Hand-over note after the visit to a teaching-kit maker that sells to secondary schools and makerspaces from its catalogue.

Teachers want a robot arm that pupils build, drive by hand and later program: a four-axis mini arm for the desktop, the gripper counted as one axis, with controller and thumb sticks on its own base. The maker expects 2,000 kits a year.

What it must do:
- Lift 30 g and hold it up to 180 mm from the base's turning axis, measured to the middle of the jaws, without tipping.
- Pick up and set down wooden cubes of 20 to 25 mm that stand on the desk, from 140 to 180 mm out, over a sweep of at least 160 degrees. The cube stays upright all the way.
- Base and controls within 160 x 105 mm, since two arms share a desk. The arm and its leads may swing past that.
- At most 350 g when built.
- Pupils build and repair it with small crosshead screwdrivers and a spanner, without wet glue or soldering.
- The mechanism can be seen working from all sides.

What it must fit:
- The Uno R3 controller that the schools already teach with: 68.6 x 53.4 mm, with 3.2 mm holes at (14, 2.5), (66.1, 7.6), (66.1, 35.5) and (15.3, 50.7) from its corner, and its standard socket rows.
- The maker's 5 V, 3 A USB-C adapter, which has a switch in its lead.

Use is indoors, dry, 15 to 30 °C, in lessons of stop-and-go moves.

Everything in the box except controller and adapter should cost the maker no more than €35.

The maker has a general workshop with lathe, mill, printers, saws, a laser and a small press, and buys in mouldings, castings, bent sheet, circuit boards and catalogue parts.

# The design

## What 30 g at 180 mm asks of a small motor

€35 and 350 g point to hobby micro servos. An MG90S weighs 13.4 g, stalls at 0.18 N m and contains its own position sensor. I count on half its torque, 0.09 N m, for holding. Four standard-size servos of about 45 g would add 126 g, and the arm would pass 350 g.

Estimated masses are 36 g for the gripper with its servo, 12 g for the forearm group, and 26 g for upper arms and rods.

## Where the motors sit

| Choice | Option | Result |
|---|---|---|
| Elbow drive | Motor at the elbow | The shoulder carries the whole moment. At 180 mm, with the hand held level by links, payload and gripper take 0.077 N m, and forearm and elbow motor 0.022 more: too much |
| | **Motor in the turret, crank and push rod** | The moment is shared between two servos |
| Level hand | Wrist servo | A fifth motor, at the worst place for weight |
| | **Two parallelograms** | A rod, a triangle and a top link, no motor |
| Stability | 3 mm steel base | 144 x 93 x 3 mm weighs 315 g: with the rest, over the limit |
| | **Feet at the long edges** | Only 6 g added, for a base 104 mm wide instead of 93 |
| Plates | Moulded | 28 shapes at about €3,000 a tool is €42 a kit in the first year |
| | Plywood or aluminium | Opaque; aluminium is also 2.3 times as heavy as acrylic |
| | **Clear acrylic, laser-cut** | No tools, and the works stay visible |

Upper arm and forearm are both 80 mm. The worst holding loads come with each of them level:

- Shoulder: (30 + 36 + 12 + 13) g x 9.81 x 0.08 m = 0.071 N m.
- Elbow: (30 + 36 + 6) g x 9.81 x 0.08 m = 0.057 N m.

Both stay under 0.09. The shoulder axis is 60 mm above the desk. At 180 mm the wrist must be 127 mm from it. The links give 158 mm before the parallelogram comes too close to folding flat.

## Arm and levelling links

The right servo carries the right upper arm. The left servo turns a 34 mm crank, whose push rod moves an equal tail on the left forearm, so the elbow servo sets the forearm's angle to the ground. A rear rod, a triangle at the elbow and a top link keep the hand level.

The upper arms are 10 mm wide and joined by a web. If one plate took the full stall torque at a web slot, it would see 180 N mm / 48.4 mm³ = 3.7 MPa. Firmware keeps upper arm and crank 20 to 160 degrees apart. At 20 degrees a stalled servo loads the push rod with 0.18 / (0.034 x sin 20°) = 15.5 N.

## Pivots without bearings

Ball bearings at every joint would add parts and cost. Instead, at most pivots an M3 screw forms its thread in a 2.6 mm hole in one plate and runs in a 3.2 mm hole in the other. Elbow, wrist and jaws have only 0.1 mm of end play, because there the plate faces stop the hand from rolling. The sheet must be bought sorted to 0.1 mm, since the slots and the gripper's layers allow no more.

## A turret on one shaft

The base servo hangs under a raised deck, shaft up. Its cross horn is screwed to the turret floor with the long arms along the reach. There is no slewing bearing, again for cost. I estimate a tilting moment of 0.14 N m, which pulls at a horn screw with 0.14 / 0.024 = 6 N.

Floor, side plates, cross plates and shoulder support lock with tabs. Four M3 screws in trapped nuts close the box.

## Jaws that start 10 mm above the desk

The gripper servo stands over the wrist axis, so its weight hardly loads the levelling links. A 10 mm crank, a 30 mm link and a 14 mm lever turn the right jaw, and teeth turn the left one. The gearing is at least 1.38, so each jaw presses with 0.09 x 1.38 / 2 / 0.028 = 2.2 N. At a friction of 0.3 the pair holds 1.3 N, against 0.29 N of payload.

The price is depth: the link hangs 10.1 mm below the jaws. They grip a standing cube between 10 and 13 mm up, which suits 20 mm cubes but not flat pieces.

## Materials and processes

| Pieces | Material | Process |
|---|---|---|
| Base plate, servo deck, three servo collars, two spacer rings | 3 mm acrylic | Laser-cut |
| Turret floor, side plates, cross plates, shoulder support | 3 mm acrylic | Laser-cut |
| Upper arms, web, crank, rods, forearms, triangle, top link | 3 mm acrylic | Laser-cut |
| Gripper plate and collar, wrist plates, jaws, keeper, lever, crank, link | 3 mm acrylic | Laser-cut |
| Joystick shield | FR4 | Two-layer board, etched and soldered |
| Feet; spacers and horns | Rubber; PA6 | Bought |
| Servos, sticks, screws, nuts, sleeve | – | Bought |

Laser cutting asks for flat pieces with all features through the sheet. Slots are 0.2 mm larger than their tabs, and tab corners are chamfered.

## Power and leads

Four stalled servos draw 4 x 0.6 = 2.4 A, too much for the controller's USB input. The adapter therefore feeds a USB-C socket on the shield, and the controller takes its 5 V from there through a diode. The shield plugs onto the controller, which saves desk area, and the sticks are soldered to it by the maker.

The four servo leads meet in a sleeve above the shield. The gripper's lead is 300 mm long and arches free over the elbow.

## Building and repair

1. Stick on the feet, clamp the base servo to the deck, and set the deck on its four screws.
2. Build the side plates with their servos, levers and rods, close the turret round floor, support, cross plates and left upper arm, and screw it to the base servo.
3. Add forearms and triangle, and join the two rods to them.
4. Build the gripper, hang it between the forearms, and add the top link.
5. Mount the controller, plug on the shield, and plug in the leads.

The shoulder support stands beside the base servo's centre screw, so a driver reaches it from above. Each plate can be replaced by undoing screws; a new base plate also needs new feet.

## Check against the brief

| Target | Verdict |
|---|---|
| 30 g held at 180 mm | To be tested: it needs 0.071 and 0.057 N m, against a lasting torque that I estimate at 0.09 |
| No tipping | To be tested. Estimate for a side swing at 200 mm: centre of mass 6.9 mm inside the feet, tipping beyond about 230 mm |
| Cubes on the desk, 140 to 180 mm | Met: about 130 to 200 mm, but from about 135 mm over the base's front corners, which the gripper's crank must clear. The jaws' faces open to 50 mm at their near ends |
| Cube stays upright | To be tested: the parallelograms keep the hand level, less pivot play, but each jaw touches a cube only with the near edge of its face. If the cube turns, the faces must be slanted to lie flat on it |
| Sweep 160° | Met: 180° |
| 160 x 105 mm | Met: 144 x 104 mm, and the shield doesn't overhang |
| 350 g | Met: 283 g, estimated: acrylic 127, servos 54, controller 22, shield with sticks and plugs 31, screws and small parts 49 |
| Screwdrivers and spanner only | Met; the feet are self-adhesive |
| Mechanism visible | Met: clear plates |
| Uno R3 | Met: all four holes and the socket rows are used |
| 5 V, 3 A | Current met: 2.4 A for the servos and 0.1 A for the logic. To get it, the socket needs a 5.1 kΩ resistor from each CC pin to ground, not in the model yet |
| €35 | Not costed: quotes for 2,000 kits are needed before release. Served by untooled plates, micro servos and screw pivots |
| 2,000 kits a year | Not shown: the laser time for 33 plates a kit has to be worked out |
| 15 to 30 °C, stop-and-go | Met for acrylic, which keeps its shape to about 70 °C. Servo heat over a lesson is to be measured |

Weak spots, all open; the maker hasn't yet said whether the last two will do:

- The side-tipping margin is small, so loaded moves must be slow, and pupils at the sticks won't keep to that. A base plate 93 mm wide would leave only 1.4 mm at 200 mm. At 104 mm, with the feet at its edges, the margin is 1.4 + 5.5 = 6.9 mm, and the arm tips only (283 + 30) x 6.9 / (30 + 36 + 6) = 30 mm further out. That margin resists only (283 + 30) g x 9.81 x 0.0069 m = 0.021 N m, while the shoulder servo can brake the arm with 0.18 - 0.071 = 0.11 N m beyond its holding load, so a hard stop could tip it. The firmware must ramp every start and stop to stay below 0.021 N m, and has no such ramp yet. Ballast can't replace it: the 67 g left, on the base's centre line 52 mm from the feet's edge, would raise that limit only to about 0.055 N m. Sudden stops with 30 g must be tested before release.
- The base servo's plain bush carries the whole turret. Its wear must be tested; if it works loose, the turret needs a slewing bearing.
- Servo collars bridge a gap and crack if overtightened. Their screws stop an eighth of a turn after the heads touch. Spacers round the screws, just thinner than the 2.5 mm ears, must be added to prevent it.
- There are no brakes or end stops: the arm may sink when switched off.
- The jaws don't stay parallel, so a wide round piece may be squeezed out.

design.py (build123d, millimetres) builds the pieces and their assembly, and ends with product, the parts list, where each made piece names the folder of its shop programs. Its other words: bodies: what moves as one, the first standing still; joins: how the copies of a body hold; joints: a tree, each at 0 in the pose drawn; holds_by: the pair that keeps a setting, or hand, or load; loops: pins that close a linkage; couples: gears, screws, belts and cables; cables: drawn only; order: each copy with the way it comes from, and how far; show: about six seconds of the product at work; in_place: wound, tied or threaded where it sits; yearly: how many are made in a year; spec: the ratings, loads, sizes and flows of such a product; drives: what moves each axis; tools: tool points with their payload. Part 1 of 2:

FILE: design.py
"""4-DOF desktop robot arm of laser-cut acrylic, with four micro servos, a controller and a joystick shield."""

import math

from build123d import *


# ---------------------------------------------------------------- sheet and fastenings
SHEET = 3                      # order it sorted to 0.1: the slots and the gripper's layers allow no more
FIT = 0.2                      # a slot is this much larger than its tab or nut
PLAY = 0.5                     # end play of a rod's pivot, set by its screw
SNUG = 0.1                     # end play at elbow, wrist and jaws, where the plates' faces keep the hand from rolling
LAYER = SHEET + PLAY
LEAD_IN = 0.5                  # chamfer on the corners of a tab
CLEAR_D = 3.2                  # an M3 screw runs in this hole
PILOT_D = 2.6                  # an M3 screw forms its thread in this hole
NUT_AF, NUT_H = 5.5, 2.4       # ISO 4032 M3
NUT_SLOT_DEPTH = 10
SPACER_D = 7
NYLON_SPACER_D, NYLON_SPACER_H = 5, 4   # under the controller and the right jaw

# ---------------------------------------------------------------- MG90S servo: z = 0 on the ears' seat, the shaft on the z axis
SERVO_L, SERVO_W = 22.8, 12.2
SERVO_MID = (SERVO_L - SERVO_W) / 2
SERVO_BACK, SERVO_FACE, SERVO_TOWER, SPLINE_TOP = -19.5, 4.5, 9, 12.5
EAR_SPAN, EAR_T, EAR_HOLES = 32, 2.5, 28
CASE_SCREWS = (19.8, 9)
LEAD_EXIT = -16.8
SPLINE_D, SPLINE_TEETH = 4.8, 20
WINDOW = (23.2, 12.5)          # takes the MG90S body
LEAD_NOTCH = (1.5, 4.6)
COLLAR_L, COLLAR_W, COLLAR_MID, COLLAR_SCREW = 41.5, 25, 7.75, 9.4
COLLAR_SLOT, COLLAR_SLOT_AT = (3.5, 8), 23.5
HORN_HUB_D, HORN_FOOT, HORN_UNDER, HORN_SEAT, HORN_TOP = 7, 9.5, 13, 13.5, 14.5   # the hub's end, the arms' underside, the centre screw's seat, the top
HORN_ARM, HORN_SHORT_ARM, HORN_SCREW_R = 13, 6, 12
HORN_SCREW_D, CENTRE_SCREW_D, CENTRE_SHANK_D = 2.2, 5.3, 2.7   # holes for the horn's screws, and for the centre screw's head and shank

# ---------------------------------------------------------------- base
FOOT_D, FOOT_H, FOOT_INSET = 12, 4, (8, 6)   # from the ends and from the sides: the feet reach the long edges
BASE_L, BASE_W, BASE_R, BASE_MID = 144, 104, 8, 30
BASE_TOP = FOOT_H + SHEET
DIAMOND = 50
DECK, DECK_SCREWS, DECK_Z = 46, 40, BASE_TOP + 14
FLOOR_Z = DECK_Z + HORN_UNDER - SHEET

# ---------------------------------------------------------------- turret: x to the rear, y to the right, heights from the floor's underside
TURRET_HALF = 25.5             # to the inner faces of the side plates
SIDE_FRONT, SIDE_REAR, SIDE_BOTTOM, SIDE_TOP = -24.5, 34.5, -3, 42
RIGHT_SIDE_EAVES, RIGHT_SIDE_LOBE = 39.5, 3.75
CROSS_X = (-20, 30)
CROSS_H, CROSS_SCREW, CROSS_TAB, CROSS_TAB_PITCH, CROSS_NUT = 22, 11, 5.5, 14, 3.5
SCOOP_H, SCOOP_FOOT, SCOOP_MOUTH = 15, 33, 43   # clears the levers
FLOOR_TAB, FLOOR_TAB_X = 9, (-9.5, 20.5)
SUPPORT_TAB, SUPPORT_TAB_X, SUPPORT_TAB_H = 5, (-13, 19), 8.5
SUPPORT_LOBE, SUPPORT_ARCH = 5.5, (9, 6.5)
SHOULDER = (-10.5, 29)

# ---------------------------------------------------------------- linkage
LINK = 80                      # upper arm, forearm and all three rods
TAIL = 34                      # elbow crank and the forearm's tail
LEVEL_REAR, LEVEL_FRONT = (34, 20), (-10.5, 16.5)   # the triangle's holes, from the elbow
ROD_W, FOREARM_W, UPPER_W, CRANK_W = 7, 7.5, 10, 8
ELBOW_R, HUB_R, HORN_TAIL_W = 5.5, 6, 6.5
TRIANGLE_LOBES = (5, 4.5, 3.5)           # elbow, rear, front
TRIANGLE_HOLLOWS = (65, 95, 18)          # radii of the edges: under the rear lobe, on top, at the front
WEB_FROM, WEB_TO, WEB_TAB, WEB_NUT = 12, 72, 7, 4
WEB_LEFT_TABS, WEB_RIGHT_TABS = (18, 65), (25, 65)
WEB_LEFT_SCREW, WEB_RIGHT_SCREW = 48, 36
WEB_WINDOW, WEB_WINDOW_AT = (3.5, 8), 26

# y of each moving plate's left face
Y_RIGHT_UPPER = TURRET_HALF - HORN_TOP
Y_TRIANGLE = Y_RIGHT_UPPER + SHEET + SNUG
Y_RIGHT_FOREARM = Y_TRIANGLE + SHEET + SNUG
Y_TOP_LINK = Y_TRIANGLE + LAYER
Y_REAR_ROD = TURRET_HALF - LAYER
Y_CRANK = -Y_RIGHT_UPPER - SHEET
Y_PUSH_ROD = Y_CRANK - LAYER
Y_LEFT_FOREARM = Y_PUSH_ROD + SHEET + LAYER
Y_LEFT_UPPER = Y_LEFT_FOREARM + SHEET + SNUG
Y_SUPPORT = 3   # beside the base servo's centre screw, so that a driver reaches it
WEB_W = Y_RIGHT_UPPER - Y_LEFT_UPPER - SHEET

# ---------------------------------------------------------------- gripper: from the middle of its servo, at the height of the wrist axis
Y_HAND = (Y_LEFT_UPPER + Y_TRIANGLE + SHEET) / 2   # midway between the wrist plates
HAND_HALF_L, HAND_HALF_W, HAND_NOSE = 18, Y_HAND - Y_LEFT_UPPER, 26
HAND_SCREWS = (29, 15.6)
WRIST_BLOCK, WRIST_WINGS, WRIST_LOBE = 10, 24, 4.5
WRIST_KEY, WRIST_LIP, WRIST_LIP_X = 4, 2, (-12, -4.5)   # a key on each wrist plate lies behind a lip, ahead of the forearm's end
JAW_MODULE, JAW_TEETH, JAW_PRESSURE_ANGLE, JAW_BACKLASH = 1.5, 12, 25, 0.3
JAW_PITCH_R = JAW_MODULE * JAW_TEETH / 2
JAW_PIVOT, JAW_PIN = 22, 14.5
JAW_W, JAW_KNEE, JAW_HEEL, JAW_FACE, JAW_TIP = 7, 18, 20, 24, 32
JAW_LIMITS = (-6, 60)          # the jaws meet at 0; the drive runs on, takes up the play of pivots and teeth, and pinches
GRIP_CRANK, GRIP_LINK, GRIP_HUB_R, GRIP_HORN_ANGLE = 10, 30, 5.5, 75   # the horn's arm leads the crank by this angle
LEVER_ARM, LEVER_ANGLE = 14, 75                                        # the link's pin on the jaw lever: from the jaw's pivot, outward of the finger
Z_HAND_PLATE = -EAR_T / 2 - SHEET
Z_JAW = Z_HAND_PLATE - SNUG - SHEET
Z_KEEPER = Z_JAW - SNUG - SHEET
Z_LEVER = Z_JAW - NYLON_SPACER_H - SHEET
Z_GRIP_LINK = Z_LEVER - SNUG - SHEET   # its flat underside is the hand's lowest face

# ---------------------------------------------------------------- controller and shield, in Arduino Uno R3 coordinates
PCB, PITCH, PIN = 1.6, 2.54, 0.64
UNO_L, UNO_W, UNO_CORNER = 68.6, 53.4, (101.5, -28)
UNO_HOLES = [(14, 2.5), (66.1, 7.6), (66.1, 35.5), (15.3, 50.7)]   # a socket stands too close to the last one for a screw's head
UNO_ROWS = {"power": (27.94, 2.54, 8), "analog": (50.8, 2.54, 6), "high": (18.8, 50.8, 10), "low": (45.72, 50.8, 8)}   # first pin, pins
USB_AT, JACK_AT, RESET_AT, RESET_H, REGULATOR_AT = (-6.3, 38.1), (-1.8, 7.6), (6, 49), 2.4, (4.5, 17)
CHIP_PARTS = [(x, y) for x in (3, 6.5, 10) for y in (23.5, 26.5, 29.5)] + [(10, 20), (10, 16)]
PROCESSOR_AT, BRIDGE_AT, CRYSTALS, CAPACITORS = (50, 22), (21, 32), [(21, 22), (37, 22)], [(22, 10), (29.5, 10)]
SOCKET_H, HEADER_H, PIN_LONG, PIN_SHORT = 8.5, 2.5, 6, 3
SHIELD_FRONT, SHIELD_REAR, SHIELD_TAB, SHIELD_TAB_Y, SHIELD_R = 9, 69.5, 75, 35.5, 3
STICKS = [(24.5, 19.5), (57.5, 19.5)]
SERVO_HEADER, PLUG_H = (30, 42), 14
RADIO_SOCKET, LAMP = (72, 39), (54, 41.5)   # first pins
INLET_BODY, INLET_MOUTH, INLET_TONGUE = (8.94, 6.8, 3.2), (8.34, 6.2, 2.56), (6.69, 4.45, 0.7)   # USB Type-C receptacle, GCT USB4125
INLET_AT = (17.5, INLET_BODY[1] / 2)   # under the shield, its mouth at the outer edge
INLET_STAKES, INLET_SLOT = [(x, y) for x in (-4.32, 4.32) for y in (-0.8, 3)], (0.6, 1.2)
PIN_HOLE, CONTACT_GRIP = 1, 0.03
STICK_BODY, STICK_BASE_H, STICK_H, STICK_PIVOT, STICK_TILT = 15.6, 2.5, 11.5, 6.5, 23
STICK_POT_AT, STICK_POT_PITCH = 8.73, 2.5   # with the next two lines, the 14 holes of the Alps RKJXV stick
STICK_SWITCH_PINS, STICK_SWITCH_HOLE = [(x, y) for y in (-5.75, -10.25) for x in (-3.25, 3.25)], 1.2
STICK_LEGS, STICK_LEG_HOLE = [(x, y) for y in (-5, 5) for x in (-6.325, 6.325)], 1.5
STICK_LEG, STICK_WALL, STICK_SLOT, STICK_SLOT_AT = (0.5, 1.1), 0.5, (0.9, 4.5), 5.9
STICK_STEM_D, STICK_STEM_FLATS, STICK_STEM_TOP, CAP_GRIP = 4, 3, 14, 0.06
CAP_DOME_R, CAP_RIM, CAP_NECK_D, CAP_D, CAP_TOP = 14, 5, 10, 19, 23
SLEEVE_D, SLEEVE_BORE, SLEEVE_GAP, SLEEVE_LAPS = 7.5, 6, 4, (1, 13)
SLEEVE_R, SLEEVE_BEND, SLEEVE_STRAIGHT, SLEEVE_LEAN = 55, 28, 26, 25
CORE_D, CORE_PITCH = 1.1, 1.15

YAW, UPPER_ANGLE, CRANK_ANGLE, JAW_ANGLE = 23, 101, 40, 6.5
# Within these limits the controller keeps the upper arm 20 to 160 degrees ahead of the crank, the hand clear of the turret, and the jaws within 200 of the base axis.
BASE_LIMITS, UPPER_LIMITS, CRANK_LIMITS = (-90, 90), (55, 175), (-28, 92)


def polar(start, length, angle):
    return start[0] + length * math.cos(math.radians(angle)), start[1] + length * math.sin(math.radians(angle))


def plus(a, b):
    return a[0] + b[0], a[1] + b[1]


def bearing(a, b):
    return math.degrees(math.atan2(b[1] - a[1], b[0] - a[0]))


def apex(a, from_a, b, from_b):
    """The point at these distances from a and b, on the left of the line from a to b."""
    span = math.dist(a, b)
    return polar(a, from_a, bearing(a, b) + math.degrees(math.acos((from_a**2 + span**2 - from_b**2) / (2 * from_a * span))))


def tangent(point, centre, radius, hand):
    """Where a line from the point touches the circle."""
    return polar(centre, radius, bearing(centre, point) + hand * math.degrees(math.acos(radius / math.dist(point, centre))))


def on_circle(sketch, centre, radius):
    """The corners where a bar runs into a boss."""
    return [v for v in sketch.vertices() if abs(math.dist((v.X, v.Y), centre) - radius) < 1e-4 and abs(v.Y - centre[1]) > 1e-4]


def bar(start, end, width):
    with Locations(((start + end) / 2, 0)):
        SlotCenterToCenter(end - start, width)


def holes(diameter, *places):
    with Locations(*places):
        Circle(diameter / 2, mode=Mode.SUBTRACT)


def slots(size, *places):
    with Locations(*places):
        Rectangle(size[0] + FIT, size[1] + FIT, mode=Mode.SUBTRACT)


def tabs(width, *places):
    """Each stands out along its +x by one sheet."""
    half = width / 2
    with Locations(*places):
        Polygon((0, -half), (SHEET - LEAD_IN, -half), (SHEET, LEAD_IN - half), (SHEET, half - LEAD_IN), (SHEET - LEAD_IN, half), (0, half), align=None)


def servo_window(place):
    with Locations(place), Locations((SERVO_MID, 0)):
        Rectangle(*WINDOW, mode=Mode.SUBTRACT)


def lead_notches(place):
    """They let a collar pass over the servo's lead, either way round."""
    with Locations(place), Locations((SERVO_MID, 0)):
        Rectangle(WINDOW[0] + 2 * LEAD_NOTCH[0], LEAD_NOTCH[1], mode=Mode.SUBTRACT)


def collar_holes(diameter, place):
    with Locations(place):
        holes(diameter, (SERVO_MID, COLLAR_SCREW), (SERVO_MID, -COLLAR_SCREW))


def nut_slot(place, nut_at):
    """A T-slot that runs along +x from the plate's edge, for an M3 screw and its nut."""
    with Locations(place):
        with Locations((-1, 0)):
            RectangleRounded(NUT_SLOT_DEPTH + 1, CLEAR_D, 0.8, align=(Align.MIN, Align.CENTER), mode=Mode.SUBTRACT)
        with Locations((nut_at, 0)):
            Rectangle(NUT_H + FIT, NUT_AF + FIT, align=(Align.MIN, Align.CENTER), mode=Mode.SUBTRACT)


def block(size, at):
    with Locations(at):
        Box(*size, align=(Align.CENTER, Align.CENTER, Align.MIN))


def post(diameter, height, at=(0, 0, 0), mode=Mode.ADD):
    with Locations(at):
        Cylinder(diameter / 2, height, align=(Align.CENTER, Align.CENTER, Align.MIN), mode=mode)


UNO_PLAN = Pos(*UNO_CORNER) * Rot(0, 0, 90)
UNO_SCREWS = [(UNO_PLAN * Pos(*hole)).position for hole in UNO_HOLES]
UNO_PINS = [(x + k * PITCH, y) for x, y, pins in UNO_ROWS.values() for k in range(pins)]
DECK_POSTS = [(x * DECK_SCREWS / 2, y * DECK_SCREWS / 2) for x in (-1, 1) for y in (-1, 1)]
HAND_POSTS = [(x * HAND_SCREWS[0] / 2, y * HAND_SCREWS[1] / 2) for x in (-1, 1) for y in (-1, 1)]
JAW_POSTS = [(-JAW_PIVOT, -JAW_PITCH_R), (-JAW_PIVOT, JAW_PITCH_R)]
SERVO_IN_DECK = Rot(0, 0, 180)
SERVO_IN_HAND = Pos(SERVO_MID, 0) * Rot(0, 0, 180)


# ================================================================ base
def make_base_plate():
    with BuildPart() as plate:
        with BuildSketch():
            with Locations((BASE_MID, 0)):
                RectangleRounded(BASE_L, BASE_W, BASE_R)
            RectangleRounded(DIAMOND, DIAMOND, 2, rotation=45, mode=Mode.SUBTRACT)
            holes(CLEAR_D, *DECK_POSTS)
            holes(PILOT_D, *UNO_SCREWS)  # the Uno R3 hole pattern
        extrude(amount=SHEET)
    return plate.part


def make_servo_deck():
    with BuildPart() as deck:
        with BuildSketch():
            RectangleRounded(DECK, DECK, (DECK - DECK_SCREWS) / 2)
            servo_window(SERVO_IN_DECK)
            collar_holes(PILOT_D, SERVO_IN_DECK)
            holes(PILOT_D, *DECK_POSTS)
        extrude(amount=SHEET)
    return deck.part


def make_servo_collar():
    """A leaf that bridges the servo's ears: its two screws run in threads formed beforehand, and are stopped an eighth of a turn after their heads touch."""
    with BuildPart() as collar:
        with BuildSketch():
            with Locations((COLLAR_MID, 0)):
                RectangleRounded(COLLAR_L, COLLAR_W, 4)
            servo_window((0, 0))
            lead_notches((0, 0))
            collar_holes(CLEAR_D, (0, 0))
            with Locations((COLLAR_SLOT_AT, 0)):
                RectangleRounded(*COLLAR_SLOT, 0.5, mode=Mode.SUBTRACT)
        extrude(amount=SHEET)
    return collar.part


def make_spacer_ring():
    with BuildPart() as ring:
        with BuildSketch():
            Circle(SPACER_D / 2)
            holes(CLEAR_D, (0, 0))
        extrude(amount=SHEET)
    return ring.part


# ================================================================ turret
def make_turret_floor():
    with BuildPart() as floor:
        with BuildSketch():
            with Locations((sum(CROSS_X) / 2, 0)):
                Rectangle(CROSS_X[1] - CROSS_X[0] - SHEET, 2 * TURRET_HALF)
            tabs(FLOOR_TAB, *[Location((x, way * TURRET_HALF), way * 90) for x in FLOOR_TAB_X for way in (-1, 1)])
            slots((SUPPORT_TAB, SHEET), *[(x, Y_SUPPORT + SHEET / 2) for x in SUPPORT_TAB_X])
            holes(HORN_HUB_D + FIT, (0, 0))
            holes(HORN_SCREW_D, (HORN_SCREW_R, 0), (-HORN_SCREW_R, 0))  # the horn's long arms lie along the reach and take its moment
        extrude(amount=SHEET)
    return floor.part


def side_plate_openings():
    servo_window(SHOULDER)
    collar_holes(PILOT_D, SHOULDER)
    slots((FLOOR_TAB, SHEET), *[(x, SHEET / 2) for x in FLOOR_TAB_X])
    slots((SHEET, CROSS_TAB), *[(x, CROSS_SCREW + way * CROSS_TAB_PITCH / 2) for x in CROSS_X for way in (-1, 1)])
    holes(CLEAR_D, *[(x, CROSS_SCREW) for x in CROSS_X])


def make_left_side_plate():
    with BuildPart() as plate:
        with BuildSketch():
            with Locations((SIDE_FRONT, SIDE_BOTTOM)):
                RectangleRounded(SIDE_REAR - SIDE_FRONT, SIDE_TOP - SIDE_BOTTOM, 3, align=Align.MIN)
            side_plate_openings()
        extrude(amount=SHEET)
    return plate.part


def make_right_side_plate():
    pivot = plus(SHOULDER, LEVEL_REAR)
    front, rear = (SIDE_FRONT, RIGHT_SIDE_EAVES), (SIDE_REAR, RIGHT_SIDE_EAVES)
    with BuildPart() as plate:
        with BuildSketch() as outline:
            with BuildLine():
                edge = Polyline(tangent(front, pivot, RIGHT_SIDE_LOBE, -1), front, (SIDE_FRONT, SIDE_BOTTOM), (SIDE_REAR, SIDE_BOTTOM), rear, tangent(rear, pivot, RIGHT_SIDE_LOBE, 1))
                RadiusArc(edge @ 0, edge @ 1, RIGHT_SIDE_LOBE)
            make_face()
            fillet(outline.vertices().filter_by_position(Axis.Y, SIDE_BOTTOM, RIGHT_SIDE_EAVES), 3)
            side_plate_openings()
            holes(CLEAR_D, pivot)
        extrude(amount=SHEET)
    return plate.part


def make_cross_plate():
    with BuildPart() as plate:
        with BuildSketch() as outline:
            Rectangle(2 * TURRET_HALF, CROSS_H, align=(Align.CENTER, Align.MIN))
            with Locations((0, SCOOP_H)):
                Polygon((-SCOOP_FOOT / 2, 0), (SCOOP_FOOT / 2, 0), (SCOOP_MOUTH / 2, CROSS_H - SCOOP_H), (-SCOOP_MOUTH / 2, CROSS_H - SCOOP_H), align=None, mode=Mode.SUBTRACT)
            fillet(outline.vertices().filter_by_position(Axis.X, -SCOOP_MOUTH / 2, SCOOP_MOUTH / 2), 2)
            with Locations(*[(0, CROSS_SCREW + way * CROSS_TAB_PITCH / 2) for way in (-1, 1)]):
                tabs(CROSS_TAB, Location((-TURRET_HALF, 0), 180), Location((TURRET_HALF, 0)))
            nut_slot(Location((-TURRET_HALF, CROSS_SCREW)), CROSS_NUT)
            nut_slot(Location((TURRET_HALF, CROSS_SCREW), 180), CROSS_NUT)
            slots((SHEET, SUPPORT_TAB), (Y_SUPPORT + SHEET / 2, SUPPORT_TAB_H))
        extrude(amount=SHEET)
    return plate.part


def make_shoulder_support():
    front, rear = CROSS_X[0] + SHEET / 2, CROSS_X[1] - SHEET / 2
    with BuildPart() as support:
        with BuildSketch():
            with BuildLine():
                edge = Polyline(tangent((front, SCOOP_H), SHOULDER, SUPPORT_LOBE, -1), (front, SCOOP_H), (front, SHEET), (rear, SHEET), (rear, SCOOP_H), tangent((rear, SCOOP_H), SHOULDER, SUPPORT_LOBE, 1))
                RadiusArc(edge @ 0, edge @ 1, SUPPORT_LOBE)
            make_face()
            RectangleRounded(2 * SUPPORT_ARCH[0], 2 * SUPPORT_ARCH[1], 2, mode=Mode.SUBTRACT)  # bridges the base horn
            tabs(SUPPORT_TAB, *[Location((x, SHEET), -90) for x in SUPPORT_TAB_X])
            tabs(SUPPORT_TAB, Location((front, SUPPORT_TAB_H), 180), Location((rear, SUPPORT_TAB_H)))
            holes(CLEAR_D, SHOULDER)  # a screw and nut, drawn tight here, make the stud that the left upper arm turns on
        extrude(amount=SHEET)
    return support.part


# ================================================================ arm
def make_left_upper_arm():
    with BuildPart() as arm:
        with BuildSketch():
            bar(0, LINK, UPPER_W)
            slots((WEB_TAB, SHEET), *[(x, 0) for x in WEB_LEFT_TABS])
            holes(CLEAR_D, (0, 0), (WEB_LEFT_SCREW, 0))
            holes(PILOT_D, (LINK, 0))
        extrude(amount=SHEET)
    return arm.part


def make_right_upper_arm():
    with BuildPart() as arm:
        with BuildSketch() as outline:
            bar(0, LINK, UPPER_W)
            bar(-HORN_SCREW_R, 0, HORN_TAIL_W)
            Circle(HUB_R)
            fillet(on_circle(outline, (0, 0), HUB_R), 2)
            slots((WEB_TAB, SHEET), *[(x, 0) for x in WEB_RIGHT_TABS])
            holes(CENTRE_SCREW_D, (0, 0))
            holes(HORN_SCREW_D, (HORN_SCREW_R, 0), (-HORN_SCREW_R, 0))
            holes(CLEAR_D, (WEB_RIGHT_SCREW, 0))
            holes(PILOT_D, (LINK, 0))
        extrude(amount=SHEET)
    return arm.part


def make_upper_arm_web():
    with BuildPart() as web:
        with BuildSketch():
            with Locations((WEB_FROM, 0)):
                Rectangle(WEB_TO - WEB_FROM, WEB_W, align=Align.MIN)
            tabs(WEB_TAB, *[Location((x, 0), -90) for x in WEB_LEFT_TABS], *[Location((x, WEB_W), 90) for x in WEB_RIGHT_TABS])
            nut_slot(Location((WEB_LEFT_SCREW, 0), 90), WEB_NUT)
            nut_slot(Location((WEB_RIGHT_SCREW, WEB_W), -90), WEB_NUT)
            with Locations((WEB_FROM, WEB_W)):
                RectangleRounded(8, 6, 1, mode=Mode.SUBTRACT)  # clears the horn screw's head
            with Locations((WEB_WINDOW_AT, WEB_W / 2)):
                RectangleRounded(*WEB_WINDOW, 0.5, mode=Mode.SUBTRACT)
        extrude(amount=SHEET)
    return web.part


def plain_link(length, first_hole, second_hole):
    with BuildPart() as link:
        with BuildSketch():
            bar(0, length, ROD_W)
            holes(first_hole, (0, 0))
            holes(second_hole, (length, 0))
        extrude(amount=SHEET)
    return link.part


def make_elbow_crank():
    """The centre screw pilots it and clamps it to the horn; a screw in each arm of the horn takes the torque."""
    with BuildPart() as crank:
        with BuildSketch() as outline:
            bar(0, TAIL, CRANK_W)
            bar(-HORN_SCREW_R, 0, HORN_TAIL_W)
            Circle(HUB_R)
            fillet(on_circle(outline, (0, 0), HUB_R), 3)
            holes(CENTRE_SHANK_D, (0, 0))
            holes(HORN_SCREW_D, (HORN_SCREW_R, 0), (-HORN_SCREW_R, 0))
            holes(PILOT_D, (TAIL, 0))
        extrude(amount=SHEET)
    return crank.part


def make_rod():
    """The push rod and the rear levelling rod."""
    return plain_link(LINK, PILOT_D, CLEAR_D)


def make_top_link():
    return plain_link(LINK, CLEAR_D, CLEAR_D)


def forearm(tail):
    with BuildPart() as arm:
        with BuildSketch() as outline:
            bar(-tail, LINK, FOREARM_W)
            Circle(ELBOW_R)
            fillet(on_circle(outline, (0, 0), ELBOW_R), 3)
            holes(CLEAR_D, *{(-tail, 0), (0, 0), (LINK, 0)})
        extrude(amount=SHEET)
    return arm.part


def make_left_forearm():
    return forearm(TAIL)


def make_right_forearm():
    return forearm(0)


def make_triangle():
    lobes = list(zip([(0, 0), LEVEL_REAR, LEVEL_FRONT], TRIANGLE_LOBES))
    hollows = []
    for (a, ra), (b, rb), radius in zip(lobes, lobes[1:] + lobes[:1], TRIANGLE_HOLLOWS):
        centre = apex(b, rb + radius, a, ra + radius)
        hollows.append((polar(a, ra, bearing(a, centre)), polar(b, rb, bearing(b, centre)), radius))
    with BuildPart() as triangle:
        with BuildSketch():
            with BuildLine():
                for (start, end, radius), following in zip(hollows, hollows[1:] + hollows[:1]):
                    hollow = RadiusArc(start, end, radius)
                    TangentArc(end, following[0], tangent=hollow % 1)
            make_face()
            holes(CLEAR_D, (0, 0))
            holes(PILOT_D, LEVEL_REAR, LEVEL_FRONT)
        extrude(amount=SHEET)
    return triangle.part


# ================================================================ gripper
def wrist_notches():
    slots((WRIST_BLOCK, 2 * SHEET), (0, HAND_HALF_W), (0, -HAND_HALF_W))


def make_gripper_plate():
    with BuildPart() as plate:
        with BuildSketch():
            with Locations((-HAND_NOSE, 0)):
                RectangleRounded(HAND_NOSE + HAND_HALF_L, 2 * HAND_HALF_W, 3.5, align=(Align.MIN, Align.CENTER))
            wrist_notches()
            with Locations(*[(sum(WRIST_LIP_X) / 2, side * HAND_HALF_W) for side in (-1, 1)]):
                RectangleRounded(WRIST_LIP_X[1] - WRIST_LIP_X[0], 2 * WRIST_LIP, 1)
            slots((WRIST_BLOCK + WRIST_KEY, SHEET), *[(-WRIST_KEY / 2, side * (HAND_HALF_W - SHEET / 2)) for side in (-1, 1)])
            servo_window(SERVO_IN_HAND)
            holes(PILOT_D, *HAND_POSTS)
            holes(CLEAR_D, *JAW_POSTS)
        extrude(amount=SHEET)
    return plate.part


def make_gripper_collar():
    with BuildPart() as collar:
        with BuildSketch():
            RectangleRounded(2 * HAND_HALF_L, 2 * HAND_HALF_W, 3.5)
            wrist_notches()
            servo_window(SERVO_IN_HAND)
            lead_notches(SERVO_IN_HAND)
            holes(CLEAR_D, *HAND_POSTS)
        extrude(amount=SHEET)
    return collar.part


def wrist_cross():
    """The block lies in the notches, and its key behind the gripper plate's lip; the wings lie between plate and collar, like the servo's ears."""
    Rectangle(WRIST_BLOCK, EAR_T + 2 * SHEET)
    with Locations((-WRIST_BLOCK / 2, -EAR_T / 2)):
        Rectangle(WRIST_KEY, SHEET, align=Align.MAX)
    Rectangle(WRIST_WINGS, EAR_T)
    holes(PILOT_D, (0, 0))


def make_left_wrist_plate():
    with BuildPart() as plate:
        with BuildSketch():
            wrist_cross()
        extrude(amount=SHEET)
    return plate.part


def make_right_wrist_plate():
    front, rear = (-WRIST_BLOCK / 2, EAR_T / 2 + SHEET), (WRIST_BLOCK / 2, EAR_T / 2 + SHEET)
    with BuildPart() as plate:
        with BuildSketch():
            with BuildLine():
                edge = Polyline(tangent(front, LEVEL_FRONT, WRIST_LOBE, -1), front, rear, tangent(rear, LEVEL_FRONT, WRIST_LOBE, 1))
                ThreePointArc(edge @ 1, polar(LEVEL_FRONT, WRIST_LOBE, bearing((0, 0), LEVEL_FRONT)), edge @ 0)
            make_face()
            wrist_cross()
            holes(PILOT_D, LEVEL_FRONT)
        extrude(amount=SHEET)
    return plate.part


def tooth_flank(radius):
    """Half the angle that an involute tooth takes up at this radius."""
    base = JAW_PITCH_R * math.cos(math.radians(JAW_PRESSURE_ANGLE))
    involute = lambda r: math.tan(a := math.acos(min(base / r, 1))) - a
    return math.degrees((math.pi * JAW_MODULE - JAW_BACKLASH) / (4 * JAW_PITCH_R) + involute(JAW_PITCH_R) - involute(radius))


def jaw(inward, first_tooth, pin):
    """A finger along +x on a toothed root; its gripping face lies on the gripper's centre line when shut."""
    root, base, tip = JAW_PITCH_R - 1.25 * JAW_MODULE, JAW_PITCH_R * math.cos(math.radians(JAW_PRESSURE_ANGLE)), JAW_PITCH_R + JAW_MODULE
    finger = [(0, -JAW_W / 2), (JAW_HEEL, -JAW_W / 2), (JAW_TIP, JAW_PITCH_R - 0.8), (JAW_TIP, JAW_PITCH_R), (JAW_FACE, JAW_PITCH_R), (JAW_KNEE, JAW_W / 2), (0, JAW_W / 2)]
    with BuildSketch() as tooth:
        with BuildLine():
            flank = [polar((0, 0), r, tooth_flank(r)) for r in (root - 1, base, JAW_PITCH_R, tip)]
            Line(flank[0], flank[1])
            ThreePointArc(*flank[1:])
            mirror(about=Plane.XZ)
            for x, y in (flank[0], flank[-1]):
                Line((x, y), (x, -y))
        make_face()
    with BuildPart() as part:
        with BuildSketch():
            Circle(root)
            Polygon(*[(x, inward * y) for x, y in finger][::inward], align=None)
            with PolarLocations(0, round((360 - 2 * first_tooth) * JAW_TEETH / 360) + 1, first_tooth, 360 - 2 * first_tooth, endpoint=True):
                add(tooth.sketch)
            holes(CLEAR_D, (0, 0))
            if pin:
                holes(PILOT_D, (JAW_PIN, 0))
        extrude(amount=SHEET)
    return part.part


def make_left_jaw():
    return jaw(-1, 360 / JAW_TEETH, pin=False)


def make_right_jaw():
    return jaw(1, 1.5 * 360 / JAW_TEETH, pin=True)


def make_jaw_keeper():
    """The jaw screws hold only in this piece, so they set the jaws' end play."""
    return plain_link(2 * JAW_PITCH_R, PILOT_D, PILOT_D)


def make_jaw_lever():
    """Screwed under the right jaw's finger and turning on the same pivot, it holds the link's pin out to the side of the finger."""
    finger, knee = (JAW_PIN, 0), polar((0, 0), LEVER_ARM, -LEVER_ANGLE)
    with BuildPart() as lever:
        with BuildSketch() as outline:
            for end in ((0, 0), finger):
                with Locations(Location(knee, bearing(knee, end))):
                    bar(0, math.dist(knee, end), ROD_W)
            fillet(outline.vertices().sort_by_distance((JAW_PIN / 2, knee[1] / 2))[0], 1.5)
            holes(CLEAR_D, (0, 0), finger, knee)
        extrude(amount=SHEET)
    return lever.part


def make_gripper_crank():
    """It sits round the horn's hub: one arm lies on the horn, the other carries the link."""
    pin = polar((0, 0), GRIP_CRANK, -GRIP_HORN_ANGLE)
    with BuildPart() as crank:
        with BuildSketch() as outline:
            bar(0, HORN_SCREW_R, HORN_TAIL_W)
            with Locations(Rot(0, 0, -GRIP_HORN_ANGLE)):
                bar(0, GRIP_CRANK, ROD_W)
            Circle(GRIP_HUB_R)
            fillet([v for v in outline.vertices() if math.hypot(v.X, v.Y) < GRIP_HUB_R + 1 and v.Y != 0], 2)
            holes(HORN_HUB_D + FIT, (0, 0))
            holes(HORN_SCREW_D, (HORN_SCREW_R, 0))
            holes(CLEAR_D, pin)
        extrude(amount=SHEET)
    return crank.part


def make_gripper_link():
    return plain_link(GRIP_LINK, PILOT_D, PILOT_D)


# ================================================================ shield
def make_joystick_shield():
    with BuildPart() as board:
        with BuildSketch() as outline:
            Polygon((SHIELD_FRONT, 0), (SHIELD_REAR - 3, 0), (SHIELD_REAR, 8), (SHIELD_REAR, SHIELD_TAB_Y), (SHIELD_TAB - 2, SHIELD_TAB_Y), (SHIELD_TAB, SHIELD_TAB_Y + 2),
                    (SHIELD_TAB, UNO_W - 3), (SHIELD_TAB - 3, UNO_W), (SHIELD_FRONT, UNO_W), align=None)
            fillet(outline.vertices().group_by(Axis.X)[0], SHIELD_R)
            fillet(outline.vertices().sort_by_distance((SHIELD_REAR, SHIELD_TAB_Y, 0))[0], 1)
            holes(PIN_HOLE, *UNO_PINS)  # the Uno R3 shield pattern
            holes(PIN_HOLE, *[plus(SERVO_HEADER, pin) for pin in servo_header_pins()])
            for diameter, pins in ((PIN_HOLE, stick_pot_pins()), (STICK_SWITCH_HOLE, STICK_SWITCH_PINS), (STICK_LEG_HOLE, STICK_LEGS)):
                holes(diameter, *[plus(stick, pin) for stick in STICKS for pin in pins])
            with Locations(*[plus(INLET_AT, stake) for stake in INLET_STAKES]):
                SlotOverall(INLET_SLOT[1], INLET_SLOT[0], rotation=90, mode=Mode.SUBTRACT)
            holes(PIN_HOLE, *[plus(RADIO_SOCKET, (0, k * PITCH)) for k in range(4)])
            holes(0.9, LAMP, plus(LAMP, (PITCH, 0)))
        extrude(amount=PCB)
    return board.part


def servo_header_pins():
    """Four rows of ground, 5 V and signal."""
    return [((row - 1.5) * PITCH, pole * PITCH) for row in range(4) for pole in (-1, 0, 1)]


def stick_pot_pins():
    pot = [k * STICK_POT_PITCH for k in (-1, 0, 1)]
    return [(-STICK_POT_AT, k) for k in pot] + [(k, STICK_POT_AT) for k in pot]


# ================================================================ bought: servo and horns
def spline():
    with BuildSketch() as section:
        Polygon(*[polar((0, 0), SPLINE_D / 2 - 0.25 * (k % 2), k * 180 / SPLINE_TEETH) for k in range(2 * SPLINE_TEETH)], align=None)
    return section.sketch


def case_screw_places():
    return [(SERVO_MID + x * CASE_SCREWS[0] / 2, y * CASE_SCREWS[1] / 2, SERVO_BACK + 0.8) for x in (-1, 1) for y in (-1, 1)]


def make_servo_case():
    with BuildPart() as case:
        with BuildSketch(Plane.XY.offset(SERVO_BACK)), Locations((SERVO_MID, 0)):
            RectangleRounded(SERVO_L, SERVO_W, 0.8)
        extrude(amount=SERVO_FACE - SERVO_BACK)
        chamfer(case.edges().group_by(Axis.Z)[0], 0.2)
        with BuildSketch(Plane.XY.offset(SERVO_BACK + 4.5), Plane.XY.offset(-EAR_T - 1)), Locations((SERVO_MID, 0)):  # seams between the three case parts
            Rectangle(SERVO_L + 1, SERVO_W + 1)
            RectangleRounded(SERVO_L - 0.4, SERVO_W - 0.4, 0.6, mode=Mode.SUBTRACT)
        extrude(amount=0.25, mode=Mode.SUBTRACT)
        with BuildSketch(), Locations((SERVO_MID, 0)):  # ears
            RectangleRounded(EAR_SPAN, SERVO_W, 0.8)
            holes(2, (EAR_HOLES / 2, 0), (-EAR_HOLES / 2, 0))
            with Locations((EAR_SPAN / 2, 0), (-EAR_SPAN / 2, 0)):
                Rectangle(EAR_SPAN - EAR_HOLES, 1.2, mode=Mode.SUBTRACT)
        extrude(amount=-EAR_T)
        with BuildSketch(Plane.XY.offset(SERVO_FACE)):  # gear tower
            Circle(SERVO_W / 2 - 0.2)
            bar(0, 6.2, 5.6)
        extrude(amount=SERVO_TOWER - SERVO_FACE)
        fillet(case.edges().group_by(Axis.Z)[-1], 0.5)
        post(SPLINE_D + 0.1, SERVO_TOWER, (0, 0, SERVO_FACE), Mode.SUBTRACT)  # output bush
        with Locations((-SERVO_W / 2, 0, LEAD_EXIT)):  # port for the lead
            Box(2, 4.2, 1.6, mode=Mode.SUBTRACT)
        for x, y, z in case_screw_places():
            post(2.2, 1, (x, y, z - 1), Mode.SUBTRACT)
            post(1.2, 20.5, (x, y, z), Mode.SUBTRACT)
    return case.part


def make_servo_output():
    with BuildPart() as output:
        post(SPLINE_D, HORN_FOOT - SERVO_FACE, (0, 0, SERVO_FACE))
        with BuildSketch(Plane.XY.offset(HORN_FOOT)):
            add(spline())
        extrude(amount=SPLINE_TOP - HORN_FOOT)
        post(2.5, 5, (0, 0, SPLINE_TOP - 5), Mode.SUBTRACT)
    return output.part


def horn(arms):
    """A nylon horn on the 20-tooth spline; arms: (angle, length to the centre of the tip)."""
    with BuildPart() as part:
        with BuildSketch(Plane.XY.offset(HORN_UNDER)):
            for angle, length in arms:
                root = 2.9 if length > HORN_SHORT_ARM else 2
                with Locations(Rot(0, 0, angle)):
                    Polygon((0, -root), (length, -2), (length, 2), (0, root), align=None)
                    with Locations((length, 0)):
                        Circle(2)
                    holes(1, *[(r, 0) for r in (6, 9) if r <= length])
                    if length > HORN_SCREW_R:
                        holes(1.5, (HORN_SCREW_R, 0))
        extrude(amount=HORN_TOP - HORN_UNDER)
        post(HORN_HUB_D, HORN_TOP - HORN_FOOT, (0, 0, HORN_FOOT))
        with BuildSketch(Plane.XY.offset(HORN_FOOT)):
            add(spline())
        extrude(amount=SPLINE_TOP - HORN_FOOT, mode=Mode.SUBTRACT)
        post(2.7, HORN_TOP, mode=Mode.SUBTRACT)
        post(CENTRE_SCREW_D, HORN_TOP, (0, 0, HORN_SEAT), Mode.SUBTRACT)
    return part.part


def make_single_horn():
    return horn([(0, HORN_ARM)])


def make_double_horn():
    return horn([(0, HORN_ARM), (180, HORN_ARM)])


def make_cross_horn():
    return horn([(0, HORN_ARM), (90, HORN_SHORT_ARM), (180, HORN_ARM), (270, HORN_SHORT_ARM)])


# ================================================================ bought: fasteners and feet
def pan_screw(d, length, head_d, head_h, point=None):
    """A pan head screw with a cross recess; point: the length of a tapping screw's cone."""
    tip, taper = (0.2, point) if point else (0.38 * d, 0.12 * d)
    with BuildPart() as screw:
        with BuildSketch(Plane.XZ):
            with BuildLine():
                edge = Polyline((0.29 * head_d, head_h), (0, head_h), (0, -length), (tip, -length), (d / 2, taper - length), (d / 2, 0), (head_d / 2, 0), (head_d / 2, 0.4 * head_h))
                TangentArc(edge @ 1, edge @ 0, tangent=(0, 1))
            make_face()
        revolve(axis=Axis.Z)
        for plane in (Plane.XZ, Plane.YZ):
            with BuildSketch(plane):
                Polygon((-0.27 * head_d, head_h), (-0.08 * head_d, 0.3 * head_h), (0.08 * head_d, 0.3 * head_h), (0.27 * head_d, head_h), align=None)
            extrude(amount=0.06 * head_d, both=True, mode=Mode.SUBTRACT)
    return screw.part


def make_screw_m3(length):
    return pan_screw(3, length, 5.6, 2.4)


def make_centre_screw(length):
    return pan_screw(2.5, length, 5, 2.1)


def make_horn_screw():
    return pan_screw(2, 6, 3.8, 1.66, point=1.6)


def make_crank_screw():
    return pan_screw(2, 5, 4, 1.6)


def make_servo_screw():
    return pan_screw(1.2, 20, 2, 0.8)


def make_nut():
    with BuildPart() as nut:
        with BuildSketch():
            RegularPolygon(NUT_AF / 2, 6, major_radius=False)
            holes(3, (0, 0))
        extrude(amount=NUT_H)
        with BuildSketch(Plane.XZ):
            Polygon((0, 0), (NUT_AF / 2, 0), (3.35, 0.35), (3.35, NUT_H - 0.35), (NUT_AF / 2, NUT_H), (0, NUT_H), align=None)
        revolve(axis=Axis.Z, mode=Mode.INTERSECT)
    return nut.part


def make_nylon_spacer():
    with BuildPart() as spacer:
        post(NYLON_SPACER_D, NYLON_SPACER_H)
        post(CLEAR_D, NYLON_SPACER_H, mode=Mode.SUBTRACT)
    return spacer.part


def make_foot():
    with BuildPart() as foot:
        post(FOOT_D, FOOT_H, (0, 0, -FOOT_H))
    return foot.part


# ================================================================ bought: the controller and the parts that it comes with (z = 0 on the board's top)
def make_controller_board():
    with BuildPart() as board:
        with BuildSketch():
            Polygon((0, 0), (66, 0), (66, 2.5), (UNO_L, 5.1), (UNO_L, 37.9), (66, 40.4), (66, 51.8), (64.5, UNO_W), (0, UNO_W), align=None)
            holes(CLEAR_D, *UNO_HOLES)
        extrude(amount=-PCB)
    return board.part


def make_usb_socket():
    with BuildPart() as socket:  # USB 2.0 type B
        block((16.3, 12, 10.9), (8.15, 0, 0))
        fillet(socket.edges().filter_by(Axis.X), 0.6)
        with BuildSketch(Plane.YZ), Locations((0, 5.5)):
            Polygon((-4.25, -3.9), (4.25, -3.9), (4.25, 2.3), (2.7, 3.9), (-2.7, 3.9), (-4.25, 2.3), align=None)
            Rectangle(5.6, 3.2, mode=Mode.SUBTRACT)
        extrude(amount=8.9, mode=Mode.SUBTRACT)
        with Locations((12.5, 0, 10.9)):  # edge of the folded rear lid
            Box(0.4, 12, 0.5, mode=Mode.SUBTRACT)
    return socket.part


def make_barrel_jack():
    with BuildPart() as jack:  # 5.5 x 2.1 plug
        block((3.3, 9, 10.9), (1.65, 0, 0))
        with BuildSketch(Plane.YZ):
            Rectangle(8, 6.4, align=(Align.CENTER, Align.MIN))
            with Locations((0, 6.4)):
                Circle(4)
        extrude(amount=12.8)
        with BuildSketch(Plane.YZ), Locations((0, 6.4)):
            Circle(3.15)
            Circle(1, mode=Mode.SUBTRACT)
        extrude(amount=9, mode=Mode.SUBTRACT)
    return jack.part


def make_socket_strip(pins):
    with BuildPart() as strip:
        block((pins * PITCH, 2.5, SOCKET_H), ((pins - 1) * PITCH / 2, 0, 0))
        with BuildSketch(Plane.XY.offset(SOCKET_H)), Locations(*[(k * PITCH, 0) for k in range(pins)]):
            Rectangle(PIN, PIN - CONTACT_GRIP)
        extrude(amount=-PIN_LONG - 0.5, mode=Mode.SUBTRACT)
    return strip.part


def chip(length, width, height, leads, pitch, sides):
    """A surface-mounted package with rows of leads on two or four sides."""
    with BuildPart() as package:
        block((length, width, height), (0, 0, 0))
        chamfer(package.edges().group_by(Axis.Z)[-1], 0.2)
        with BuildSketch():
            with GridLocations(pitch, 0, leads, 1):
                Rectangle(0.4 * pitch, width + 2)
            if sides == 4:
                with GridLocations(0, pitch, 1, leads):
                    Rectangle(length + 2, 0.4 * pitch)
        extrude(amount=0.4)
    return package.part


def make_microcontroller():
    return chip(7, 7, 1.2, 8, 0.8, 4)


def make_usb_bridge():
    return chip(10, 3.9, 1.6, 8, 1.27, 2)


def make_regulator():
    return chip(6.5, 3.5, 1.7, 3, 2.3, 2)


def make_crystal():
    with BuildPart() as can:
        with BuildSketch():
            SlotOverall(11, 4.4)
        extrude(amount=3.6)
        fillet(can.edges().group_by(Axis.Z)[-1], 0.6)
    return can.part


def make_capacitor():
    with BuildPart() as can:
        block((6.6, 6.6, 0.8), (0, 0, 0))
        post(6.3, 5.4)
        fillet(can.edges().group_by(Axis.Z)[-1], 0.4)
    return can.part


def make_chip_part():
    with BuildPart() as body:
        block((2, 1.25, 0.8), (0, 0, 0))
    return body.part


def make_reset_switch():
    with BuildPart() as switch:
        block((6, 6, RESET_H), (0, 0, 0))
        with GridLocations(0, 4.4, 1, 2):
            block((9, 0.9, 0.4), (0, 0, 0))
    return switch.part


def make_reset_button():
    with BuildPart() as button:
        post(3.4, 1.4)
        fillet(button.edges().group_by(Axis.Z)[-1], 0.4)
    return button.part


# ================================================================ bought: the shield's headers, sticks and plugs (z = 0 on the face of the board)
def make_pin_strip(pins):
    with BuildPart() as strip:
        block((pins * PITCH, 2.5, HEADER_H), ((pins - 1) * PITCH / 2, 0, 0))
        with BuildSketch(), Locations(*[(k * PITCH, 0) for k in range(pins)]):
            Rectangle(PIN, PIN)
        extrude(amount=HEADER_H, mode=Mode.SUBTRACT)
    return strip.part


def make_header_pin():
    with BuildPart() as pin:
        block((PIN, PIN, PIN_SHORT + HEADER_H + PIN_LONG), (0, 0, -PIN_SHORT))
        chamfer(pin.edges().filter_by(Plane.XY), 0.15)
    return pin.part


def make_servo_header():
    with BuildPart() as header:
        block((4 * PITCH, 3 * PITCH, HEADER_H), (0, 0, 0))
        with BuildSketch(Plane.XY.offset(-PIN_SHORT)), Locations(*servo_header_pins()):
            Rectangle(PIN, PIN)
        extrude(amount=PIN_SHORT + HEADER_H + PIN_LONG)
    return header.part


def make_servo_plug():
    with BuildPart() as plug:  # three poles at 2.54 pitch
        block((2.5, 7.8, PLUG_H), (0, 0, 0))
        chamfer(plug.edges().filter_by(Axis.Z).group_by(Axis.X)[-1], 0.4)
        with BuildSketch(), GridLocations(0, PITCH, 1, 3):
            Rectangle(PIN - CONTACT_GRIP, PIN)
        extrude(amount=PIN_LONG + 0.5, mode=Mode.SUBTRACT)
        with BuildSketch(Plane.XY.offset(PLUG_H)), GridLocations(0, PITCH, 1, 3):
            Rectangle(1.7, 1.7)
        extrude(amount=-2, mode=Mode.SUBTRACT)
    return plug.part


def make_power_socket():
    width, depth, height = INLET_BODY
    mouth = Plane.XZ.offset(-depth / 2)
    with BuildPart() as socket:  # the plug comes from +y
        with BuildSketch(mouth), Locations((0, height / 2)):
            RectangleRounded(width, height, 1.3)
        extrude(amount=depth)
        with BuildSketch(mouth), Locations((0, height / 2)):
            RectangleRounded(INLET_MOUTH[0], INLET_MOUTH[2], 1.1)
        extrude(amount=INLET_MOUTH[1], mode=Mode.SUBTRACT)
        with Locations((0, depth / 2 - INLET_MOUTH[1], height / 2)):
            Box(*INLET_TONGUE, align=(Align.CENTER, Align.MIN, Align.CENTER))
        for x, y in INLET_STAKES:
            block((0.3, 0.8, 1 + height / 2), (x, -y, -1))
    return socket.part


def make_stick_base():
    inside, beside = STICK_BODY - 2 * STICK_WALL, STICK_BODY / 2 + 1.5
    with BuildPart() as base:
        block((inside, inside, STICK_BASE_H), (0, 0, 0))
        block((3, 9.4, 10.5), (-beside, 0, 0))  # potentiometers
        block((9.4, 3, 10.5), (0, beside, 0))
        block((8, 5.4, 4), (0, -STICK_BODY / 2 - 2.7, 0))  # push switch
        post(3.4, 1.4, (0, -STICK_BODY / 2 - 2.7, 4))
        block((STICK_BODY, 7, STICK_BASE_H), (0, 0, 0))  # lugs in the frame's four gaps
        block((7, STICK_BODY, STICK_BASE_H), (0, 0, 0))
        for x, y in stick_pot_pins() + STICK_SWITCH_PINS:
            post(0.7, PIN_SHORT, (x, y, -PIN_SHORT))
        with BuildSketch(), Locations(*STICK_LEGS):
            Rectangle(*STICK_LEG)
        extrude(amount=STICK_BASE_H, mode=Mode.SUBTRACT)
    return base.part


def make_stick_frame():
    inside = STICK_BODY - 2 * STICK_WALL
    with BuildPart() as frame:
        block((STICK_BODY, STICK_BODY, STICK_H), (0, 0, 0))
        fillet(frame.edges().group_by(Axis.Z)[-1], 0.8)
        with BuildSketch():  # the steel comes down to the board at the corners
            Rectangle(inside, inside)
            Rectangle(STICK_BODY, 7)
            Rectangle(7, STICK_BODY)
        extrude(amount=STICK_BASE_H, mode=Mode.SUBTRACT)
        with BuildSketch(Plane.XY.offset(STICK_BASE_H + 1)), PolarLocations(STICK_BODY / 2, 4), GridLocations(0, 2 * STICK_SLOT_AT, 1, 2):  # slots beside the potentiometers
            Rectangle(2 * STICK_WALL, STICK_SLOT[0])
        extrude(amount=STICK_SLOT[1], mode=Mode.SUBTRACT)
        with BuildSketch(Plane.XY.offset(-PIN_SHORT)), Locations(*STICK_LEGS):  # four soldered legs take the thumb's force
            Rectangle(*STICK_LEG)
        extrude(amount=PIN_SHORT + STICK_BASE_H)
        with Locations((0, 0, STICK_PIVOT)):
            Sphere(3.85, mode=Mode.SUBTRACT)  # the gimbal's seat
            with Locations((0, 0, 2)):
                Cone(3.2, 5.5, STICK_H - STICK_PIVOT - 2, align=(Align.CENTER, Align.CENTER, Align.MIN), mode=Mode.SUBTRACT)
    return frame.part

def stick_stem(grip=0):
    with BuildSketch() as section:
        Circle((STICK_STEM_D - grip) / 2)
        Rectangle(STICK_STEM_D, STICK_STEM_FLATS - grip, mode=Mode.INTERSECT)
    return section.sketch


def make_stick_lever():
    with BuildPart() as lever:
        Sphere(3.8)
        extrude(stick_stem(), amount=STICK_STEM_TOP)
    return lever.part


def make_stick_cap():
    inner, neck = CAP_DOME_R - 1.1, CAP_NECK_D / 2
    leg = lambda radius, other: math.sqrt(radius**2 - other**2)
    with BuildPart() as cap:
        with BuildSketch(Plane.XZ) as section:
            with BuildLine():
                hub = Polyline((0, CAP_TOP), (0, 9), (3.2, 9), (3.2, leg(inner, 3.2)))
                inside = RadiusArc(hub @ 1, (leg(inner, CAP_RIM), CAP_RIM), inner)
                rim = Line(inside @ 1, (leg(CAP_DOME_R, CAP_RIM), CAP_RIM))
                dome = RadiusArc(rim @ 1, (neck, leg(CAP_DOME_R, neck)), -CAP_DOME_R)
                head = Polyline(dome @ 1, (neck, CAP_TOP - 6.5), (CAP_D / 2, CAP_TOP - 5), (CAP_D / 2, CAP_TOP - 1.8))
                TangentArc(hub @ 0, head @ 1, tangent=(1, 0))
            make_face()
            fillet(section.vertices().filter_by_position(Axis.X, CAP_D / 2 - 0.1, CAP_D / 2 + 0.1), 1.3)
        revolve(axis=Axis.Z)
        extrude(stick_stem(CAP_GRIP), amount=STICK_STEM_TOP, mode=Mode.SUBTRACT)
    return cap.part


def along_sleeve(angle, straight=0):
    return Pos(-SLEEVE_R, 0, 0) * Rot(0, -angle, 0) * Pos(SLEEVE_R, 0, straight)


def make_cable_sleeve():
    bend = Axis((-SLEEVE_R, 0, 0), (0, -1, 0))
    with BuildPart() as sleeve:
        with BuildSketch():
            Circle(SLEEVE_D / 2)
            holes(SLEEVE_BORE, (0, 0))
        revolve(axis=bend, revolution_arc=SLEEVE_BEND)
        with BuildSketch(Plane(along_sleeve(SLEEVE_BEND))):
            Circle(SLEEVE_D / 2)
            holes(SLEEVE_BORE, (0, 0))
        extrude(amount=SLEEVE_STRAIGHT)
        with BuildSketch(*[Plane(along_sleeve(SLEEVE_BEND, step)) for step in SLEEVE_LAPS]):  # where one turn of the wrap laps the next
            Circle(SLEEVE_D / 2 + 0.15)
            holes(SLEEVE_BORE, (0, 0))
        extrude(amount=2.5)
        with BuildSketch():  # the last turn of the wrap flares over the plugs' leads
            Circle(SLEEVE_D / 2 + 0.7)
            holes(SLEEVE_BORE + 0.5, (0, 0))
        revolve(axis=bend, revolution_arc=9)
        Cone(SLEEVE_D / 2 + 0.3, SLEEVE_BORE / 2 - 0.5, 7, align=(Align.CENTER, Align.CENTER, Align.MIN), mode=Mode.SUBTRACT)
    return sleeve.part


# ================================================================ places
ELBOW = polar(SHOULDER, LINK, UPPER_ANGLE)
WRIST = polar(ELBOW, -LINK, CRANK_ANGLE)
CRANK_PIN, TAIL_PIN = polar(SHOULDER, TAIL, CRANK_ANGLE), polar(ELBOW, TAIL, CRANK_ANGLE)
ROD_FOOT, ROD_HEAD = plus(SHOULDER, LEVEL_REAR), plus(ELBOW, LEVEL_REAR)
LINK_HEAD, LINK_FOOT = plus(ELBOW, LEVEL_FRONT), plus(WRIST, LEVEL_FRONT)


def grip_linkage(opening):
    """The jaw lever's pin and the crank's pin, with each jaw open by this angle."""
    lever_pin = polar(JAW_POSTS[1], LEVER_ARM, 180 - opening - LEVER_ANGLE)
    return lever_pin, apex(lever_pin, GRIP_LINK, (SERVO_MID, 0), GRIP_CRANK)


def grip_angle(opening):
    """The angle of the gripper servo's horn."""
    return 180 - bearing((SERVO_MID, 0), grip_linkage(opening)[1]) + GRIP_HORN_ANGLE


LEVER_PIN_AT, GRIP_PIN_AT = grip_linkage(JAW_ANGLE)
FLIP = Rot(180, 0, 0)
TURRET = Pos(0, 0, FLOOR_Z) * Rot(0, 0, YAW)
HAND = TURRET * Pos(WRIST[0], Y_HAND, WRIST[1])
RIGHT_JAW = HAND * Pos(*JAW_POSTS[1]) * Rot(0, 0, 180 - JAW_ANGLE)
UPPER = TURRET * Pos(SHOULDER[0], Y_LEFT_UPPER + SHEET, SHOULDER[1]) * Rot(0, -UPPER_ANGLE, 0)
UNO = Pos(0, 0, BASE_TOP + NYLON_SPACER_H + PCB) * UNO_PLAN
SHIELD = UNO * Pos(0, 0, SOCKET_H + HEADER_H)
SHIELD_TOP = SHIELD * Pos(0, 0, PCB)
PLUGS = [SHIELD_TOP * Pos(SERVO_HEADER[0] + (row - 1.5) * PITCH, SERVO_HEADER[1], HEADER_H) for row in range(4)]
SLEEVE = SHIELD_TOP * Pos(*SERVO_HEADER, HEADER_H + PLUG_H + SLEEVE_GAP) * Rot(0, 0, -90 - SLEEVE_LEAN)


def upright(point, y, angle=0):
    """A plate that stands in the turret with its left face at y."""
    return TURRET * Pos(point[0], y + SHEET, point[1]) * Rot(90, 0, 0) * Rot(0, 0, angle)


def from_left(point, y):
    """A screw whose head bears on the left face of the plate at y."""
    return upright(point, y - SHEET)


def from_right(point, y):
    return upright(point, y) * FLIP


SERVOS = [  # base, shoulder, elbow, gripper
    Pos(0, 0, DECK_Z) * SERVO_IN_DECK,
    upright(SHOULDER, TURRET_HALF),
    from_left(SHOULDER, -TURRET_HALF - SHEET) * FLIP,
    HAND * Pos(SERVO_MID, 0, -EAR_T / 2) * Rot(0, 180, 0),
]
SHAFTS = [servo * Rot(0, 0, angle) for servo, angle in zip(SERVOS, (YAW, UPPER_ANGLE, -CRANK_ANGLE, grip_angle(JAW_ANGLE)))]
CROSS_ENDS = [TURRET * Pos(x, 0, CROSS_SCREW) * Rot(way * 90, 0, 0) for way in (1, -1) for x in CROSS_X]
WEB_ENDS = [UPPER * Pos(WEB_LEFT_SCREW, 0, 0) * Rot(90, 0, 0), UPPER * Pos(WEB_RIGHT_SCREW, WEB_W, 0) * Rot(-90, 0, 0)]
FEET = [(BASE_MID + x * (BASE_L / 2 - FOOT_INSET[0]), y * (BASE_W / 2 - FOOT_INSET[1]), FOOT_H) for x in (-1, 1) for y in (-1, 1)]

if __name__ == "__main__":
    collar, spacer, cross_plate, rod = make_servo_collar(), make_spacer_ring(), make_cross_plate(), make_rod()
    case, output, case_screw, double_horn = make_servo_case(), make_servo_output(), make_servo_screw(), make_double_horn()
    m3 = {length: make_screw_m3(length) for length in (6, 8, 10, 12, 14, 20)}
    centre_screw, horn_screw, nut, foot, nylon_spacer = make_centre_screw(5), make_horn_screw(), make_nut(), make_foot(), make_nylon_spacer()
    stick_base, stick_frame, stick_lever, stick_cap = make_stick_base(), make_stick_frame(), make_stick_lever(), make_stick_cap()
    sockets, strips = {n: make_socket_strip(n) for n in (6, 8, 10)}, {n: make_pin_strip(n) for n in (6, 8, 10)}
    crystal, capacitor, chip_part, plug, header_pin = make_crystal(), make_capacitor(), make_chip_part(), make_servo_plug(), make_header_pin()
    assembly = Compound(children=[
        Pos(0, 0, FOOT_H) * make_base_plate(),  # Base plate-1
        *[Pos(*place) * foot for place in FEET],  # Foot
        Pos(0, 0, DECK_Z) * make_servo_deck(),  # Servo deck-1
        *[Pos(x, y, FOOT_H) * FLIP * m3[20] for x, y in DECK_POSTS],  # Deck screw
        *[Pos(x, y, BASE_TOP) * nut for x, y in DECK_POSTS],  # Nut
        *[servo * case for servo in SERVOS],  # Servo case
        *[shaft * output for shaft in SHAFTS],  # Servo output
        *[servo * Pos(*place) * FLIP * case_screw for servo in SERVOS for place in case_screw_places()],  # Servo case screw
        SERVOS[0] * Pos(2 * SERVO_MID, 0, -EAR_T - SHEET) * Rot(0, 0, 180) * collar,  # Servo collar-1
        *[servo * Pos(0, 0, -EAR_T - SHEET) * collar for servo in SERVOS[1:3]],  # Servo collar
        *[servo * Pos(SERVO_MID, way * COLLAR_SCREW, -EAR_T - SHEET) * FLIP * m3[10] for servo in SERVOS[:3] for way in (-1, 1)],  # Collar screw
        SHAFTS[0] * make_cross_horn(),  # Cross horn-1
        *[shaft * double_horn for shaft in SHAFTS[1:3]],  # Double horn
        SHAFTS[3] * make_single_horn(),  # Single horn-1
        *[SHAFTS[k] * Pos(0, 0, HORN_SEAT) * centre_screw for k in (0, 1, 3)],  # Centre screw
        SHAFTS[2] * Pos(0, 0, HORN_TOP + SHEET) * make_centre_screw(8),  # Long centre screw-1
